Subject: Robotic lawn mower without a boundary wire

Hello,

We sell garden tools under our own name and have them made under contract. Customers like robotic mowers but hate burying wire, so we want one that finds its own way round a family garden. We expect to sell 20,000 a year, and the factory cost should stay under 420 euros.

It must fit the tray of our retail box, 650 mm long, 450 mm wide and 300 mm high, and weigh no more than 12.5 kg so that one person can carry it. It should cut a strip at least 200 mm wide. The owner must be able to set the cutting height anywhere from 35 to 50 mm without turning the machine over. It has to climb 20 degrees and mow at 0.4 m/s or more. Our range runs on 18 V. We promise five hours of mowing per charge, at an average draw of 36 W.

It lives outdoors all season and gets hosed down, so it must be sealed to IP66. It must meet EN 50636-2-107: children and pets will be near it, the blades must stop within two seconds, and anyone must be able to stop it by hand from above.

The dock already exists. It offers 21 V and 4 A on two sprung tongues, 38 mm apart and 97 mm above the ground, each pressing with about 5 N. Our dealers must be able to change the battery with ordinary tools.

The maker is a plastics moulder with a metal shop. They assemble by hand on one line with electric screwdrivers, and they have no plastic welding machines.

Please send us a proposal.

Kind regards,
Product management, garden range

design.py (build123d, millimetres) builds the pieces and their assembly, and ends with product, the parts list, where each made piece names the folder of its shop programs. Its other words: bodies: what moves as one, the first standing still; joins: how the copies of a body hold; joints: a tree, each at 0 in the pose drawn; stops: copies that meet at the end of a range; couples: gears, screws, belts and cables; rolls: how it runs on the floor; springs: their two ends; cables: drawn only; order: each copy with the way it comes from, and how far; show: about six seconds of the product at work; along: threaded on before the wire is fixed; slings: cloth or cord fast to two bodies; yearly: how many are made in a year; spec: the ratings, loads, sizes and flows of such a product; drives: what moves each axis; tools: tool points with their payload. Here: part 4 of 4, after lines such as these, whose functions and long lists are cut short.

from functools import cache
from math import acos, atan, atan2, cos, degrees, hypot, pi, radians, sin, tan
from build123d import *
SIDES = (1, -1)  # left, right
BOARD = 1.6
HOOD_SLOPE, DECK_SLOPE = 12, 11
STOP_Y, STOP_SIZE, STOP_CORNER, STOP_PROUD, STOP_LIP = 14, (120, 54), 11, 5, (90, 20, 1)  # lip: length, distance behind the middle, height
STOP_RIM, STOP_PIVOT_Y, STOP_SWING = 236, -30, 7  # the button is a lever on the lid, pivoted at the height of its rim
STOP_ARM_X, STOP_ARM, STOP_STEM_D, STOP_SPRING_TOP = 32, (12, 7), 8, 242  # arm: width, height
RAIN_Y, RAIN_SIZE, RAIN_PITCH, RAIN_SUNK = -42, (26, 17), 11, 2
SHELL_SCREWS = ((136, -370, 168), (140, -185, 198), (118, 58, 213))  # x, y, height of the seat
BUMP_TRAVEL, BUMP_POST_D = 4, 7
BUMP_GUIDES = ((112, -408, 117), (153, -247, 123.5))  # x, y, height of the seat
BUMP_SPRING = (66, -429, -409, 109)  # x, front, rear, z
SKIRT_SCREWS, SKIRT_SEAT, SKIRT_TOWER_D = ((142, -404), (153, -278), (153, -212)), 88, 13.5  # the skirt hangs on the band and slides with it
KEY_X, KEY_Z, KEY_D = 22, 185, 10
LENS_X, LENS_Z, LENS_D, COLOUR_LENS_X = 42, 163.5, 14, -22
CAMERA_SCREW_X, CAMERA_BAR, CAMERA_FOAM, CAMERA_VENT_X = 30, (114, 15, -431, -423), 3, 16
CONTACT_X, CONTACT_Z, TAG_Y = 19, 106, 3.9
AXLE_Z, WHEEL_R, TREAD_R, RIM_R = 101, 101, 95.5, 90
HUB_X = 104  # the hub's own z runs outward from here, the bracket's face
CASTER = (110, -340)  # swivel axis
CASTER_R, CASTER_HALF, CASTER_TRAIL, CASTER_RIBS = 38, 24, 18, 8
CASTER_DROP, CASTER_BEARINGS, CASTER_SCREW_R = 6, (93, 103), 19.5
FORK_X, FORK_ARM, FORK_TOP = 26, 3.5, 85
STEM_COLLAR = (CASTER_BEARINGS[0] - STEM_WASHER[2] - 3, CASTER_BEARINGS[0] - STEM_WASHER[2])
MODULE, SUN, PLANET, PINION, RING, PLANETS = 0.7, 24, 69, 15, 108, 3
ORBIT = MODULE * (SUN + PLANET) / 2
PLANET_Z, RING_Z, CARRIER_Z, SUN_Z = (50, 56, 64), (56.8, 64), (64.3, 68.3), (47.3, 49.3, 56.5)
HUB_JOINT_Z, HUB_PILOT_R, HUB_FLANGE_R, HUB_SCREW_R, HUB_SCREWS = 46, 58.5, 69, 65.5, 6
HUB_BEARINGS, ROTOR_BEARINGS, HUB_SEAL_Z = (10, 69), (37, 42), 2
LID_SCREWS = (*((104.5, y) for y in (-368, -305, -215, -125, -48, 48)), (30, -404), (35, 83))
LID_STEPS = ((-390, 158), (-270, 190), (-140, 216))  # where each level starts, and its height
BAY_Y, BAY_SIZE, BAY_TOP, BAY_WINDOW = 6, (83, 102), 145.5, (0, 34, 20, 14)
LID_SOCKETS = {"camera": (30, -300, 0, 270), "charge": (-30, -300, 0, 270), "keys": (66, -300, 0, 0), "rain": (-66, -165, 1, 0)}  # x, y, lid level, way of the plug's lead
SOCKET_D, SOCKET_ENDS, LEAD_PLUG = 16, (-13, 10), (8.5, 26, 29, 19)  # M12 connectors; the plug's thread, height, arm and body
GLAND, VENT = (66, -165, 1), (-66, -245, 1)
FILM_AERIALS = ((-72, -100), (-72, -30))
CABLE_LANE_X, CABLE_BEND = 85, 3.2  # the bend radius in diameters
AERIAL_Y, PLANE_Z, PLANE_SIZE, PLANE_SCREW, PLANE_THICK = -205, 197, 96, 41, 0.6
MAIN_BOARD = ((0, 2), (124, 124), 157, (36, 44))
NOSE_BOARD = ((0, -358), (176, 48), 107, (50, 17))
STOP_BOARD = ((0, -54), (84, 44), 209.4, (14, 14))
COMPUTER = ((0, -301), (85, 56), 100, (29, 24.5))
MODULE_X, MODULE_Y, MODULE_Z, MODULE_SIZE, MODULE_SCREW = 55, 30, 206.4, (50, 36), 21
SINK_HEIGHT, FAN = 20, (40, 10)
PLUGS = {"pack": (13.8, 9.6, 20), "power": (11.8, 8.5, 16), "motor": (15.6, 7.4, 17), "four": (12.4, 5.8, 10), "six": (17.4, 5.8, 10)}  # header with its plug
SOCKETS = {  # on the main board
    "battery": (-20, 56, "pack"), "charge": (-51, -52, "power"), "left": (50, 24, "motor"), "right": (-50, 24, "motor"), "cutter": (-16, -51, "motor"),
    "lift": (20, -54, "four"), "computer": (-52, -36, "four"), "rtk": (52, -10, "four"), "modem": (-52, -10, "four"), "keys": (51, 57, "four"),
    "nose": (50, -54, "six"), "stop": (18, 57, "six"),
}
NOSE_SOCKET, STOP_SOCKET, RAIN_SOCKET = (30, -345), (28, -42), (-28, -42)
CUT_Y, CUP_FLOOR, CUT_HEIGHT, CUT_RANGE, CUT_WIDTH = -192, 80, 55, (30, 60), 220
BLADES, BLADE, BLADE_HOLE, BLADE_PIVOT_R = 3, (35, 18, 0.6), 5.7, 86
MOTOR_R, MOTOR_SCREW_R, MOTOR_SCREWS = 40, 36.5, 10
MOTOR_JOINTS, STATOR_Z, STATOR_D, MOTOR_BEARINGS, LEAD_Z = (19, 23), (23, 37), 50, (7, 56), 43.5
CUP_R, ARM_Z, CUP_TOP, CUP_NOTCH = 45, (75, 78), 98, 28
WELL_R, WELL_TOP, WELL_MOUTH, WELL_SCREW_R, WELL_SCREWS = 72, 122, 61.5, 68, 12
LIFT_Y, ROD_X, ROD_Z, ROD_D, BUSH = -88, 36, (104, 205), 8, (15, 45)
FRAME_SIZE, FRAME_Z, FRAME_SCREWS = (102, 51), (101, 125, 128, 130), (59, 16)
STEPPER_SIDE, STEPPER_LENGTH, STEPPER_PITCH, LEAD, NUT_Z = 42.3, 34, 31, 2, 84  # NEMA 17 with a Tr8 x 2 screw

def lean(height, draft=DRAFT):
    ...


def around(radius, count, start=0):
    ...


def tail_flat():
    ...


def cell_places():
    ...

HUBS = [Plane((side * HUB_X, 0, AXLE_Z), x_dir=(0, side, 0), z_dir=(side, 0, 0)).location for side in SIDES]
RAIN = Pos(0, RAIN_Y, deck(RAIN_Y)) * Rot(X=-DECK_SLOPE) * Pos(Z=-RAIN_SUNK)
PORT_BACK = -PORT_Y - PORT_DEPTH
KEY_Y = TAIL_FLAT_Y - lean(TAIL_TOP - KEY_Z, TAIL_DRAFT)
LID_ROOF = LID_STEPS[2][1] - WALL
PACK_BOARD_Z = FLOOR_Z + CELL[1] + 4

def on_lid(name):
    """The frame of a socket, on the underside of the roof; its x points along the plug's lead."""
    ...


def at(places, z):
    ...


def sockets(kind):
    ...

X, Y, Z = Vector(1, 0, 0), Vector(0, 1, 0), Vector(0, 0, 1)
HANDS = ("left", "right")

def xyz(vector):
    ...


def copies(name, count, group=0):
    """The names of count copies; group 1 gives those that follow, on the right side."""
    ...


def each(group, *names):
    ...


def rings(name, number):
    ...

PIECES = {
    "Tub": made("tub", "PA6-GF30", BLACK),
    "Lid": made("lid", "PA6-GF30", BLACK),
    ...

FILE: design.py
BODIES = {
    "chassis": ["Tub-1"],
    "bumper": ["Bumper band-1", "Skirt-1", *copies("Skirt screw", 2 * len(SKIRT_SCREWS)), *copies("Bumper magnet", 2)],
    "stop button": ["Stop button-1", *copies("Stop magnet", 2)],
    "carriage": [*each(0, "Motor cup", "Bellows", "Home magnet", "Lead nut", "Blade shield", "Motor bowl", "Bowl O-ring", "Spindle seal", "Stator ring", "Cutter stator", "Cutter windings", "Cap O-ring", "Preload washer", "Motor cap", "Motor grommet"),
                 *copies("Ball bush", 2), *copies("Nut screw", 2), *copies("Shield screw", 4), *copies("Spindle bearing outer ring", 2), *copies("Cap screw", MOTOR_SCREWS)],
    "lead screw": ["Lead screw-1"],
    "cutter": [*each(0, "Spindle", "Vaned rotor", "Cutter magnets", "Disc hub", "Spindle screw", "Cutting disc"),
               *copies("Spindle bearing inner ring", 2), *copies("Disc screw", 3), *copies("Blade insert", BLADES), *copies("Blade screw", BLADES)],
    **{f"blade {k + 1}": [name] for k, name in enumerate(copies("Blade", BLADES))},
}
# Glue is retaining compound on the round metal seats, epoxy on magnets and bushes, sealant at the pad, and the backing of foams, tape and aerials.
# Bearings and lip seals are drawn at their nominal sizes; their own tolerances and the k6 shafts make the press
# Only one ring of each bearing is pressed. The other slides into place and is clamped, bonded or sprung, so no press force goes through the balls.
# Each header is soldered and its plug pulls off; the two are drawn as one
JOINS = [
    ["Lid seal-1", "Lid-1", "glue"], ["Rain pad-1", "Shell-1", "glue"], ["Camera gasket-1", "Camera housing-1", "glue"],
    ["Window tape-1", "Camera bezel-1", "glue"], ["Camera window-1", "Window tape-1", "glue"],
    ["Camera grommet-1", "Camera housing-1", "press"], ["Hatch gasket-1", "Battery hatch-1", "glue"], ["Satellite aerial-1", "Ground plane-1", "glue"],
    ["Home magnet-1", "Motor cup-1", "glue"], ["Spindle seal-1", "Motor bowl-1", "press"], ["Cutter stator-1", "Stator ring-1", "glue"],
    ["Vaned rotor-1", "Spindle-1", "glue"], ["Cutter magnets-1", "Vaned rotor-1", "glue"], ["Camera vent-1", "Camera housing-1", "glue"],
    ["Motor grommet-1", "Motor cap-1", "press"], ["Pack board-1", "Pack cage-1", "glue"], ["Pack ribbon-1", "Pack cage-1", "glue"],
    ["Nose plug-1", "Nose board-1", "solder"], ["Stop plug-1", "Stop board-1", "solder"], ["Rain plug-1", "Stop board-1", "solder"],
]
MAIN_PLUGS = [name for piece, kind in (("Pack plug", "pack"), ("Power plug", "power"), ("Motor plug", "motor"), ("Signal plug", "four"), ("Sensor plug", "six")) for name in copies(piece, len(sockets(kind)))]
for names, holder, how in (
        (MAIN_PLUGS, "Main board-1", "solder"), (copies("Film aerial", 2), "Lid-1", "glue"), (copies("Bumper magnet", 2), "Bumper band-1", "glue"),
        (copies("Stop magnet", 2), "Stop button-1", "glue"), (copies("Hatch insert", 6), "Tub-1", "press"), (copies("Blade insert", BLADES), "Cutting disc-1", "press"),
        (copies("Bracket insert", 8), "Tub-1", "press"), (copies("Ball bush", 2), "Motor cup-1", "glue"), (copies("Spindle bearing inner ring", 2), "Spindle-1", "press"), (copies("Swivel bearing outer ring", 4), "Tub-1", "press")):
    JOINS += [[name, holder, how] for name in names]


def joint(name, kind, on, moves, place, axis, **more):
    return {"name": name, "type": kind, "on": on, "moves": moves, "at": xyz(place), "axis": xyz(axis), **more}


LIFT_RANGE = [height - CUT_HEIGHT for height in CUT_RANGE]
JOINTS = [
    joint("lift", "slide", "chassis", "carriage", (0, LIFT_Y, CUP_FLOOR + NUT_Z), Z, range=LIFT_RANGE),
    joint("lead screw", "hinge", "chassis", "lead screw", (0, LIFT_Y, FRAME_Z[1]), Z),
    joint("spindle", "hinge", "carriage", "cutter", (0, CUT_Y, CUP_FLOOR + MOTOR_BEARINGS[0]), Z),
    *(joint(f"blade pivot {k + 1}", "hinge", "cutter", f"blade {k + 1}", (x, CUT_Y + y, CUT_HEIGHT), Z) for k, (x, y) in enumerate(around(BLADE_PIVOT_R, BLADES))),
    joint("bump", "slide", "chassis", "bumper", (0, *BUMP_GUIDES[0][1:]), Y, range=[0, BUMP_TRAVEL]),
    joint("stop", "hinge", "chassis", "stop button", (0, STOP_PIVOT_Y, STOP_RIM), X, range=[-STOP_SWING, 0]),
]
STOPS = [
    {"joint": "lift", "at": LIFT_RANGE[0], "between": ["Motor cup-1", "Lift frame-1"]}, {"joint": "lift", "at": LIFT_RANGE[1], "between": ["Motor cup-1", "Lift bridge-1"]},
    {"joint": "bump", "at": 0, "between": ["Bumper band-1", "Tub-1"]}, *({"joint": "bump", "at": BUMP_TRAVEL, "between": [name, "Tub-1"]} for name in ("Bumper band-1", "Skirt-1")),
    {"joint": "stop", "at": 0, "between": ["Stop button-1", "Lid-1"]}, {"joint": "stop", "at": -STOP_SWING, "between": ["Stop button-1", "Lid-1"]},
]
COUPLES = [{"follows": "lead screw", "drive": "lift", "ratio": -360 / LEAD, "between": ["Lead screw-1", "Lead nut-1"], "unit": True}]
SPRINGS, ROLLS = [], []
DRIVES = [
    {"joint": "spindle", "by": ["Cutter stator-1", "Cutter magnets-1"], "rated": 0.16, "peak": 0.3, "speed": 18000},
    {"joint": "lift", "by": ["Lift motor-1", "Lead screw-1"], "rated": 80, "peak": 150, "speed": 4},
]

for n, (hand, side) in enumerate(zip(HANDS, SIDES)):
    wheel, rotor, swivel, fork_body, roller = (f"{hand} {name}" for name in ("wheel", "rotor", "swivel", "fork", "caster"))
    spokes, planets = f"{hand.title()} spokes-1", copies("Planet gear", PLANETS, n)
    axle, stem, shell_name, cover = each(n, "Hub axle", "Caster stem", "Hub shell", "Hub cover")
    BODIES[wheel] = [*each(n, "Wheel rim", "Tyre", "Wheel screw", "Hub cover", "Hub shell", "Ring gear", "Hub O-ring", "Hub seal", "Cover bearing outer ring", "Hub bearing outer ring"),
                     spokes, *copies("Hub screw", HUB_SCREWS, n)]
    BODIES[rotor] = [*each(n, "Sun gear", "Hub rotor"), *copies("Rotor bearing outer ring", 2, n)]
    BODIES[swivel] = [*each(n, "Stem washer"), *copies("Swivel bearing inner ring", 2, n)]
    BODIES[fork_body] = [*each(n, "Caster fork", "Caster stem", "Stem clip", "Stem magnet", "Caster axle", "Axle clip", "Caster spacer"),
                         *copies("Caster sleeve", 2, n), *copies("Caster bearing inner ring", 2, n)]
    BODIES[roller] = [*copies("Caster half", 2, n), *copies("Caster screw", 4, n), *copies("Caster bearing outer ring", 2, n)]
    JOINS += [[*each(n, a, b), how] for a, b, how in (
        ("Hub stator", "Hub axle", "glue"), ("Hub rotor", "Sun gear", "glue"), ("Ring gear", "Hub shell", "press"), ("Hub seal", "Hub cover", "press"),
        ("Cover bearing outer ring", "Hub cover", "press"), ("Hub bearing outer ring", "Hub shell", "press"),
        ("Tyre", "Wheel rim", "overmould"), ("Caster stem", "Caster fork", "press"), ("Stem magnet", "Caster stem", "glue"),
        ("Caster axle", "Caster fork", "press"), ("Stem clip", "Caster stem", "snap"), ("Axle clip", "Caster axle", "snap"))]
    for piece, count, holder, how in (("Planet pin", PLANETS, "Planet carrier", "press"), ("Rotor bearing outer ring", 2, "Sun gear", "press"), ("Rotor bearing inner ring", 2, "Hub axle", "glue")):
        JOINS += [[name, f"{holder}-{n + 1}", how] for name in copies(piece, count, n)]
    JOINS += [[a, b, "press"] for a, b in zip(copies("Caster bearing outer ring", 2, n), copies("Caster half", 2, n))]

    x, y = side * CASTER[0], CASTER[1]
    JOINTS += [
        joint(wheel, "hinge", "chassis", wheel, (side * (HUB_X + HUB_JOINT_Z), 0, AXLE_Z), X),
        joint(rotor, "hinge", "chassis", rotor, (side * (HUB_X + ROTOR_BEARINGS[1]), 0, AXLE_Z), X),
        joint(swivel, "hinge", "chassis", swivel, (x, y, CASTER_BEARINGS[1]), Z),
        joint(f"{hand} drop", "slide", swivel, fork_body, (x, y, CASTER_BEARINGS[1]), Z, range=[-CASTER_DROP, 0], lifted=True, holds_by="load"),  # the mower's weight holds it up against its spring
        joint(roller, "hinge", fork_body, roller, (x, y + CASTER_TRAIL, CASTER_R), X),
    ]
    STOPS += [{"joint": f"{hand} drop", "at": end, "between": [name, ring_name]} for end, name, ring_name in zip((0, -CASTER_DROP), (stem, f"Stem clip-{n + 1}"), BODIES[swivel][::2])]
    for k, (name, place) in enumerate(zip(planets, at(around(ORBIT, PLANETS), PLANET_Z[1]))):
        planet_body = f"{hand} planet {k + 1}"
        BODIES[planet_body] = [name]
        JOINTS.append(joint(planet_body, "hinge", "chassis", planet_body, (HUBS[n] * place).position, X))
        COUPLES.append({"follows": planet_body, "drive": wheel, "ratio": RING / PINION, "between": [name, f"Ring gear-{n + 1}"]})
    COUPLES.append({"follows": rotor, "drive": f"{hand} planet 1", "ratio": -PLANET / SUN, "between": [f"Sun gear-{n + 1}", planets[0]]})
    DRIVES.append({"joint": wheel, "by": each(n, "Hub stator", "Hub rotor"), "rated": 2.9, "peak": 6, "speed": 284})
    ROLLS += [[wheel, f"Tyre-{n + 1}"], [roller, *copies("Caster half", 2, n)]]
    SPRINGS.append({"copy": f"Caster spring-{n + 1}", "from": [fork_body, [x, y, FORK_TOP]], "to": [swivel, [x, y, STEM_COLLAR[1]]]})
    x, front, rear, z = side * BUMP_SPRING[0], *BUMP_SPRING[1:]
    SPRINGS += [{"copy": f"Bumper spring-{n + 1}", "from": ["chassis", [x, rear, z]], "to": ["bumper", [x, front, z]]},
                {"copy": f"Stop spring-{n + 1}", "from": ["chassis", [side * STOP_ARM_X, STOP_Y, LID_STEPS[2][1]]], "to": ["stop button", [side * STOP_ARM_X, STOP_Y, STOP_SPRING_TOP]]}]


def run(d, route, body="chassis"):
    """Straight runs with round bends between them."""
    spots = [Vector(point) for point in route]
    ways = [(b - a).normalized() for a, b in zip(spots, spots[1:])]
    through = [(spots[0], ways[0])]
    for spot, come, go in zip(spots[1:], ways, ways[1:]):
        reach = CABLE_BEND * d * tan(radians(come.get_angle(go)) / 2)
        through += [(spot - come * reach, come), (spot + go * reach, go)]
    return [[body, xyz(spot), xyz(way)] for spot, way in (*through, (spots[-1], ways[-1]))]


def cable(d, *route, finish="black rubber", then=()):
    return {"d": d, "finish": finish, "through": [*run(d, route), *then]}


def plug_up(name, z):
    """From a plug of the main board straight up to z."""
    x, y, kind = SOCKETS[name]
    return (x, y, MAIN_BOARD[2] + BOARD + PLUGS[kind][2]), (x, y, z)


def into_socket(name, z):
    """From z straight up to a socket of the lid."""
    end = (on_lid(name) * Pos(Z=SOCKET_ENDS[0])).position
    return (end.X, end.Y, z), end


def from_plug(name, length):
    """Straight out of the angled plug on that socket."""
    thread, height, arm, _ = LEAD_PLUG
    return [(on_lid(name) * Pos(arm + way, 0, SOCKET_ENDS[1] - thread + height)).position for way in (0, length)]


LANE, UNDER_BOARD = CABLE_LANE_X, STOP_BOARD[2] - PLUGS["six"][2]
CAMERA_LEAD, COMPUTER_LEAD = (35, COMPUTER[0][1]), (-35, COMPUTER[0][1] + 8)
CHARGE_FORK, RAIN_FORK, KEY_FORK = (-CONTACT_X, -402, 134), (0, -62, 226), (45, 77, 176)  # where the jackets end
CUP_LEAD, LEAD_IN = (0, CUT_Y + CUP_R - 2.5), CUP_FLOOR + LEAD_Z - 0.3
CABLES = [
    cable(5, *plug_up("battery", 195), (-36, 0, 195), (0, -2, 195), (*BAY_WINDOW[:2], 195), (*BAY_WINDOW[:2], PACK_BOARD_Z + BOARD + 4), finish="red rubber"),  # its loop lets the pack be drawn out and unplugged
    cable(4, *plug_up("charge", 190), (-74, -103, 190), (-LANE, -124, 139), (-LANE, -275, 139), (-62, -310, 129), *into_socket("charge", 129)),
    cable(4, *from_plug("charge", 20), (-CONTACT_X, -402, 176), CHARGE_FORK),
    cable(3, *from_plug("rain", 22), (-15, -132, 223), (60, -132, 223), (60, -105, 223), (0, -92, RAIN_FORK[2]), RAIN_FORK),  # its loop lets the shell be lifted and unplugged
    cable(3, (*RAIN_SOCKET, UNDER_BOARD), (*RAIN_SOCKET, 184), (-58, -70, 184), (-66, -120, 164), *into_socket("rain", 164)),
    cable(3, *plug_up("keys", 179), (82, 40, 179), (82, -100, 179), (LANE, -130, 140), (LANE, -272, 140), (66, -281, 131), *into_socket("keys", 131)),
    cable(3, *from_plug("keys", 13), (104, -250, KEY_FORK[2]), (100, *KEY_FORK[1:]), KEY_FORK),
    cable(4, *plug_up("cutter", 197), (-17, -80, 197),
          then=run(4, [(*CUP_LEAD, CUP_FLOOR + ARM_Z[1] - 4), (*CUP_LEAD, LEAD_IN), (0, CUT_Y + 23, LEAD_IN)], "carriage")),
    cable(3, *plug_up("lift", 190), (72, -70, 190), (72, LIFT_Y, 96.5), (STEPPER_SIDE / 2 - 5, LIFT_Y, 96.5)),
    cable(4, *plug_up("nose", 183), (78, -95, 183), (LANE, -115, 130), (LANE, -300, 130), (*NOSE_SOCKET, 134), (*NOSE_SOCKET, NOSE_BOARD[2] + BOARD + PLUGS["six"][2])),
    cable(4, *plug_up("computer", 192), (-80, -80, 192), (-LANE, -110, 127), (-LANE, COMPUTER_LEAD[1], 127), (*COMPUTER_LEAD, 127), (*COMPUTER_LEAD, COMPUTER[2] + BOARD + 8)),
    cable(4, (*CAMERA_LEAD, COMPUTER[2] + BOARD + 5), (*CAMERA_LEAD, 121), (72, -310, 121), (72, -362, 124), (12, -366, 128), *into_socket("camera", 128)),
    cable(4, *from_plug("camera", 16), (10, -378, 160.5), (0, -398, LENS_Z), (0, CAMERA_BAR[3], LENS_Z)),  # it dips before the box, so that water drips off
    cable(1.5, (-FAN[0] / 2, COMPUTER[0][1] - 12, 125), (-35, COMPUTER[0][1] - 12, 125), (-35, COMPUTER[0][1] - 12, COMPUTER[2] + BOARD + 8)),
    cable(3, (22.5, AERIAL_Y, 203), (42, AERIAL_Y, 203), (50, -195, 222), (*GLAND[:2], 222), (*GLAND[:2], 174), (62, -120, 174), (58, -90, 191), (MODULE_X, MODULE_Y - 15, 191),
          (MODULE_X, MODULE_Y - 15, MODULE_Z - 2)),
    cable(3, *plug_up("stop", 184), (36, 20, 184), (5, -15, 184), (5, -68, 184), (STOP_SOCKET[0], -68, 184), (*STOP_SOCKET, 184), (*STOP_SOCKET, UNDER_BOARD)),
    *(cable(1.2, (-MODULE_X, MODULE_Y - 15, MODULE_Z - 2), (-MODULE_X, MODULE_Y - 15, 198), (x, y + way * 22, 198), (x, y + way * 22, LID_ROOF - 0.6)) for (x, y), way in zip(FILM_AERIALS, SIDES)),
]
for n, (hand, side) in enumerate(zip(HANDS, SIDES)):
    tag_end = (RAIN * Pos(side * RAIN_PITCH / 2, TAG_Y, -6)).position
    CABLES += [
        cable(5, *plug_up(hand, 195), (side * 72, 0, 195), (side * 63, 0, AXLE_Z), (side * (HUB_X + 14), 0, AXLE_Z)),
        *(cable(1.2, (side * (HUB_X + 14), y, AXLE_Z), (side * (HUB_X + 22.5), y, AXLE_Z), (side * (HUB_X + 22.5), y, AXLE_Z + 14), finish="copper") for y in (-1.3, 0, 1.3)),
        cable(2.5, *plug_up(("rtk", "modem")[n], 186), *((side * x, y, 186) for x, y in ((70, -50), (82, -32), (80, MODULE_Y + 13), (MODULE_X, MODULE_Y + 13))), (side * MODULE_X, MODULE_Y + 13, MODULE_Z - 6)),
        cable(1.8, KEY_FORK, (side * KEY_X + 10, 73.5, KEY_Z + 0.5), *((side * KEY_X, y, KEY_Z + 0.5) for y in (73.5, KEY_Y - 16))),
        cable(1.8, CHARGE_FORK, *([(-CONTACT_X, -402, 126), (CONTACT_X, -402, 126)] if side > 0 else []), (side * CONTACT_X, -402, CONTACT_Z + TAG_Y),
              (side * CONTACT_X, 6 - PORT_BACK, CONTACT_Z + TAG_Y), finish=("red rubber", "black rubber")[n]),
        cable(1.4, tag_end, (tag_end.X, tag_end.Y - 4, RAIN_FORK[2]), RAIN_FORK),
    ]


def put(names, way=Z, travel=30, **more):
    return {"put": [names] if isinstance(names, str) else names, "from": xyz(way), "travel": travel, **more}


def group(name, first, *steps):
    return {"group": name, "steps": [{"put": [first] if isinstance(first, str) else first}, *steps]}


def hub_steps(n, out):
    """One hub motor and its bracket, built from the axle outward."""
    name, number, pair_of = HANDS[n], n + 1, lambda piece: each(n, piece)
    return [
        group(f"{name} cover", pair_of("Hub cover"), put(pair_of("Hub seal"), -out), put(rings("Cover bearing", number), out, 50)),
        group(f"{name} rotor", pair_of("Sun gear"), put(rings("Rotor bearing", 2 * number), -out), put(rings("Rotor bearing", 2 * number - 1), -out), put(pair_of("Hub rotor"), -out)),
        group(f"{name} carrier", pair_of("Planet carrier"), put(copies("Planet gear", PLANETS, n), -out), put(copies("Planet pin", PLANETS, n), -out)),
        group(f"{name} drum", pair_of("Hub shell"), put(rings("Hub bearing", number), -out, 40), put(pair_of("Ring gear"), -out), put(pair_of("Hub O-ring"), -out)),
        group(f"{name} hub", pair_of("Hub axle"), put(each(n, "Hub stator", "Hub windings"), out, 70), put(f"@{name} cover", -out, 80), put(pair_of("Axle sleeve"), -out, 40),
              put(f"@{name} rotor", out, 60), put(f"@{name} carrier", out, 40),  # with three timing pins through carrier and planets, which are then drawn
              put(f"@{name} drum", out, 40), put(copies("Hub screw", HUB_SCREWS, n), -out, 12), put(pair_of("Axle O-ring"), -out)),
        group(f"{name} bracket", pair_of("Axle bracket"), put(pair_of("Bracket O-ring"), -out)),
        put(copies("Bracket insert", 4, n), out), put(f"@{name} bracket", out), put(copies("Bracket screw", 4, n), out),
        put(f"@{name} hub", out, 60), put(pair_of("Axle nut"), -out, 12),
    ]


def wheel_steps(n, out):
    name = HANDS[n]
    return [group(f"{name} wheel", each(n, "Wheel rim"), put(each(n, "Tyre"), out, 60)), put(f"@{name} wheel", out, 60), put(f"{name.title()} spokes-1", out), put(each(n, "Wheel screw"), out)]


def caster_steps(n, out):
    name, (outer, inner), screws = HANDS[n], copies("Caster half", 2, n), copies("Caster screw", 4, n)
    return [
        put(rings("Swivel bearing", 2 * n + 1), -Z), put(rings("Swivel bearing", 2 * n + 2)),
        group(f"{name} roller", inner, put(rings("Caster bearing", 2 * n + 2), -out), put(each(n, "Caster spacer"), out, 40), put(outer, out), put(rings("Caster bearing", 2 * n + 1), out),
              put(screws[:2], out), put(screws[2:], -out), put(f"Caster sleeve-{2 * n + 1}", out), put(f"Caster sleeve-{2 * n + 2}", -out)),
        group(f"{name} caster", each(n, "Caster fork"), put(each(n, "Caster stem")), put(f"@{name} roller", -Z, 70), put(each(n, "Caster axle"), -out, 70),
              put(each(n, "Axle clip"), -Z), put(each(n, "Caster spring"), Z, 50), put(each(n, "Stem washer"), Z, 50)),
        put(f"@{name} caster", -Z, 50), put(each(n, "Stem clip"), -Y, 14), put(each(n, "Stem magnet")),
    ]


ORDER = [
    {"put": ["Tub-1"]}, put(copies("Hatch insert", 6), -Z),
    *(step for n, side in enumerate(SIDES) for step in (*hub_steps(n, X * side), *caster_steps(n, X * side))),

    group("lift", "Lift frame-1", put(["Lift motor-1", "Lead screw-1"], -Z, 110), put(copies("Lift motor screw", 4)), put(copies("Guide rod", 2)), put(copies("Rod screw", 2), -Z)),
    put("@lift", Z, 70), put(copies("Frame screw", 4)),
    put("Bellows-1", Z, 90), put("Bellows ring-1"), put(copies("Ring screw", WELL_SCREWS)),
    group("cutter rotor", "Spindle-1", put("Vaned rotor-1", Z, 50), put("Cutter magnets-1", -Z, 60), put(rings("Spindle bearing", 1), -Z, 40), put(rings("Spindle bearing", 2))),
    group("cutter motor", "Motor bowl-1", put("Spindle seal-1", -Z), put("Stator ring-1"), put(["Cutter stator-1", "Cutter windings-1"]),
          put("@cutter rotor", Z, 70), put("Preload washer-1"), put("Cap O-ring-1", Z, 50), put("Motor cap-1", Z, 50), put(copies("Cap screw", MOTOR_SCREWS)), put("Motor grommet-1", Y, 10), put("Bowl O-ring-1", -Z)),
    group("cup", "Motor cup-1", put(copies("Ball bush", 2), Z, 50), put("Home magnet-1")),
    put("@cup", Z, 150), put("Lead nut-1", Z, 70), put(copies("Nut screw", 2)), put("Lift bridge-1"), put(copies("Bridge screw", 2)),
    put("@cutter motor", Z, 110), put("Blade shield-1", -Z, 60), put(copies("Shield screw", 4), -Z),
    put("Disc hub-1", -Z), put("Spindle screw-1", -Z),
    group("disc", "Cutting disc-1", put(copies("Blade insert", BLADES), -Z), put(copies("Blade", BLADES), -Z), put(copies("Blade screw", BLADES), -Z)),
    put("@disc", -Z), put(copies("Disc screw", 3), -Z),

    put("Nose board-1", Z, 60), put("Nose plug-1"), put(copies("Nose board screw", 4)),
    put(["Vision computer-1", "Heat spreader-1", "Computer fan-1"], Z, 60), put(copies("Computer screw", 4)),
    group("main board", "Main board-1", put(MAIN_PLUGS)), put("@main board"), put(copies("Main board screw", 4)),

    group("port", "Charging port-1", put(copies("Charging contact", 2), -Y), put(copies("Contact screw", 2), -Y), put(copies("Contact terminal", 2), Y),
          put(copies("Contact washer", 2), Y), put(copies("Contact nut", 2), Y)),
    put("@port", Z, 70), put(copies("Port screw", 2)), put(copies("Bumper spring", 2)),
    group("bumper", "Bumper band-1", put(copies("Bumper magnet", 2), -Z)), put("@bumper", Z, 130), put(copies("Guide washer", 4)), put(copies("Guide screw", 4)),

    group("button", "Stop button-1", put(copies("Stop magnet", 2), -Z)),
    group("lid", "Lid-1", put("Lid seal-1", -Z), put("Vent O-ring-1"), put(["Cable gland-1", "Vent-1"]), put(copies("Gland nut", 2), -Z),
          put(copies("Lid socket", len(LID_SOCKETS)), -Z, 60), put(copies("Socket nut", len(LID_SOCKETS))),
          put("Stop board-1", -Z, 70), put(["Stop plug-1", "Rain plug-1"], -Z), put(copies("Stop board screw", 4), -Z), put(["RTK receiver-1", "Radio module-1"], -Z, 70),
          put(copies("Module screw", 4), -Z), put(copies("Film aerial", 2), -Z, 70), put("Ground plane-1"), put(copies("Plane screw", 4)), put("Satellite aerial-1"),
          put(copies("Stop spring", 2)), put("@button", Z, 40), put(copies("Stop washer", 2)), put(copies("Stop screw", 2))),
    put("@lid", Z, 80), put(copies("Lid screw", 2 * len(LID_SCREWS))),
    group("camera", "Camera housing-1", put("Camera grommet-1", Y), put("Camera vent-1", Y), put(["Stereo camera-1", *copies("Camera lens", 2)], -Y), put(copies("Camera screw", 2), -Y), put("Camera gasket-1", -Y)),
    put("@camera"), put(copies("Housing screw", 2)),

    put("Left arch trim-1", X, 70), put("Right arch trim-1", -X, 70), put(copies("Trim screw", 4)),
    group("tail", "Tail cover-1", put(copies("Key", 2), tail_flat().z_dir), put(copies("Key nut", 2), -tail_flat().z_dir)), put("@tail", Y, 60), put(copies("Tail screw", 4)),
    put(copies("Lead plug", len(LID_SOCKETS))),
    group("rain sensor", "Rain pad-1", *(put(copies(name, 2), way * Vector(0, lean(1, DECK_SLOPE), 1).normalized()) for name, way in (("Rain electrode", 1), ("Rain terminal", -1), ("Rain nut", -1)))),
    group("shell", "Shell-1", put("Top panel-1"), put(copies("Panel screw", 4), -Z), put("@rain sensor")),
    put("@shell", Z, 120), put(copies("Shell screw", 2 * len(SHELL_SCREWS)), -Z, 150),
    group("bezel", "Camera bezel-1", put("Window tape-1", -Y), put("Camera window-1", -Y)), put("@bezel", -Y), put(copies("Bezel screw", 2), -Y),
    put("Skirt-1", -Z, 100), put(copies("Skirt screw", 2 * len(SKIRT_SCREWS)), -Z, 60),
    *(step for n, side in enumerate(SIDES) for step in wheel_steps(n, X * side)),

    put(["Pack cage-1", *copies("Pack cell", len(cell_places())), "Pack board-1", "Pack ribbon-1"], -Z, 90), put("Battery strap-1", -Z), put(copies("Strap screw", 2), -Z),
    group("hatch", "Battery hatch-1", put("Hatch gasket-1")), put("@hatch", -Z), put(copies("Hatch screw", 6), -Z),
]

product = {
    "name": "Wire-free robotic lawn mower",
    "yearly": 20000,
    "pieces": PIECES,
    "bodies": BODIES,
    "joins": JOINS,
    "joints": JOINTS,
    "stops": STOPS,
    "couples": COUPLES,
    "springs": SPRINGS,
    "slings": [["Bellows-1", "chassis", "carriage"]],  # a rubber bellows that folds and is never taut
    "rolls": {"along": xyz(-Y), "wheels": ROLLS},
    "drives": DRIVES,
    "tools": [{"on": "Cutting disc-1", "at": [0, CUT_Y, CUT_HEIGHT], "payload_kg": 0}],
    # Rails: the pack gives 18 V (21 V full), 6.5 A rated and 13.5 A peak, through a plug for 18 A and a 15 A fuse.
    # The dock gives 21 V, 4 A through its own fuse, two diodes, a shunt and a charge transistor, which the controller opens when the pack is full, under 5 C or over 45 C.
    # A key or the dock switches on the 18 V logic rail; from it a step-down converter gives 5 V, 3 A, and regulators 3.3 V, 0.2 A and 12 V for the gates.
    # The 18 V motor rail is fed through two 50 A transistors in series, one for each stop channel. They start softly, and the controller reads the rail back to test each.
    # What the wheels generate when the mower is pushed returns to the pack through those transistors' diodes; a suppressor clamps the rail if the pack is out.
    # Wheel motors: three half bridges each, 1.4 A rated and 3 A peak, with Hall inputs; 8-core cables through the hollow axles.
    # Cutter motor: three half bridges, 2.8 A rated and 5.6 A peak; an 8-core loop that follows the lift. Lift stepper: a stepper driver, 1 A; 4-core cable.
    # Stop button: each channel is live only while its magnet rests on the lid over its Hall switch, so a push, a lost magnet or a broken wire stops the mower; 6-core cable.
    # A dead channel clears its latch, which cuts the motor rail and shorts the windings without the controller; the controller arms it again only after the start key.
    # Bump and lift sensors: four linear Hall sensors on the nose board, 6-core cable; a fifth on the main board reads the carriage's magnet.
    # Band and skirt trip the bump sensors; a hit on the shell or a flank shows in the wheel currents and the inertial unit, and the controller stops wheels and blades at either signal.
    # Camera (USB, D-coded), charging contacts (two poles a lead, A-coded), keys (B-coded) and rain electrodes (3 poles) plug into sealed sockets on the lid; the four are drawn alike
    # Vision computer, RTK receiver and radio module: 5 V and a serial line each, 4-core cables; the fan hangs on the computer. Aerials: coaxial leads.
    # Every lead between tub and lid has a loop that lets the lid be held 120 above the tub while it is plugged.
    # Each hub's cable is drawn to the axle's slot, and from there only its three phase wires
    "cables": CABLES,
    "order": ORDER,
    "show": [
        {"move": {"lift": LIFT_RANGE[1]}, "seconds": 1},
        {"move": {"roll": 350, "spindle": 1800}, "seconds": 2, "steady": True},
        {"move": {"lift": LIFT_RANGE[0], "spindle": 2700}, "seconds": 1},
        {"move": {"roll": 700, "spindle": 4500}, "seconds": 2, "steady": True},
    ],
    "spec": {"size": [566, 402, 259], "grams": 11000, "volts": 18, "watts": 36, "ip": 66, "run_hours": 5},
}
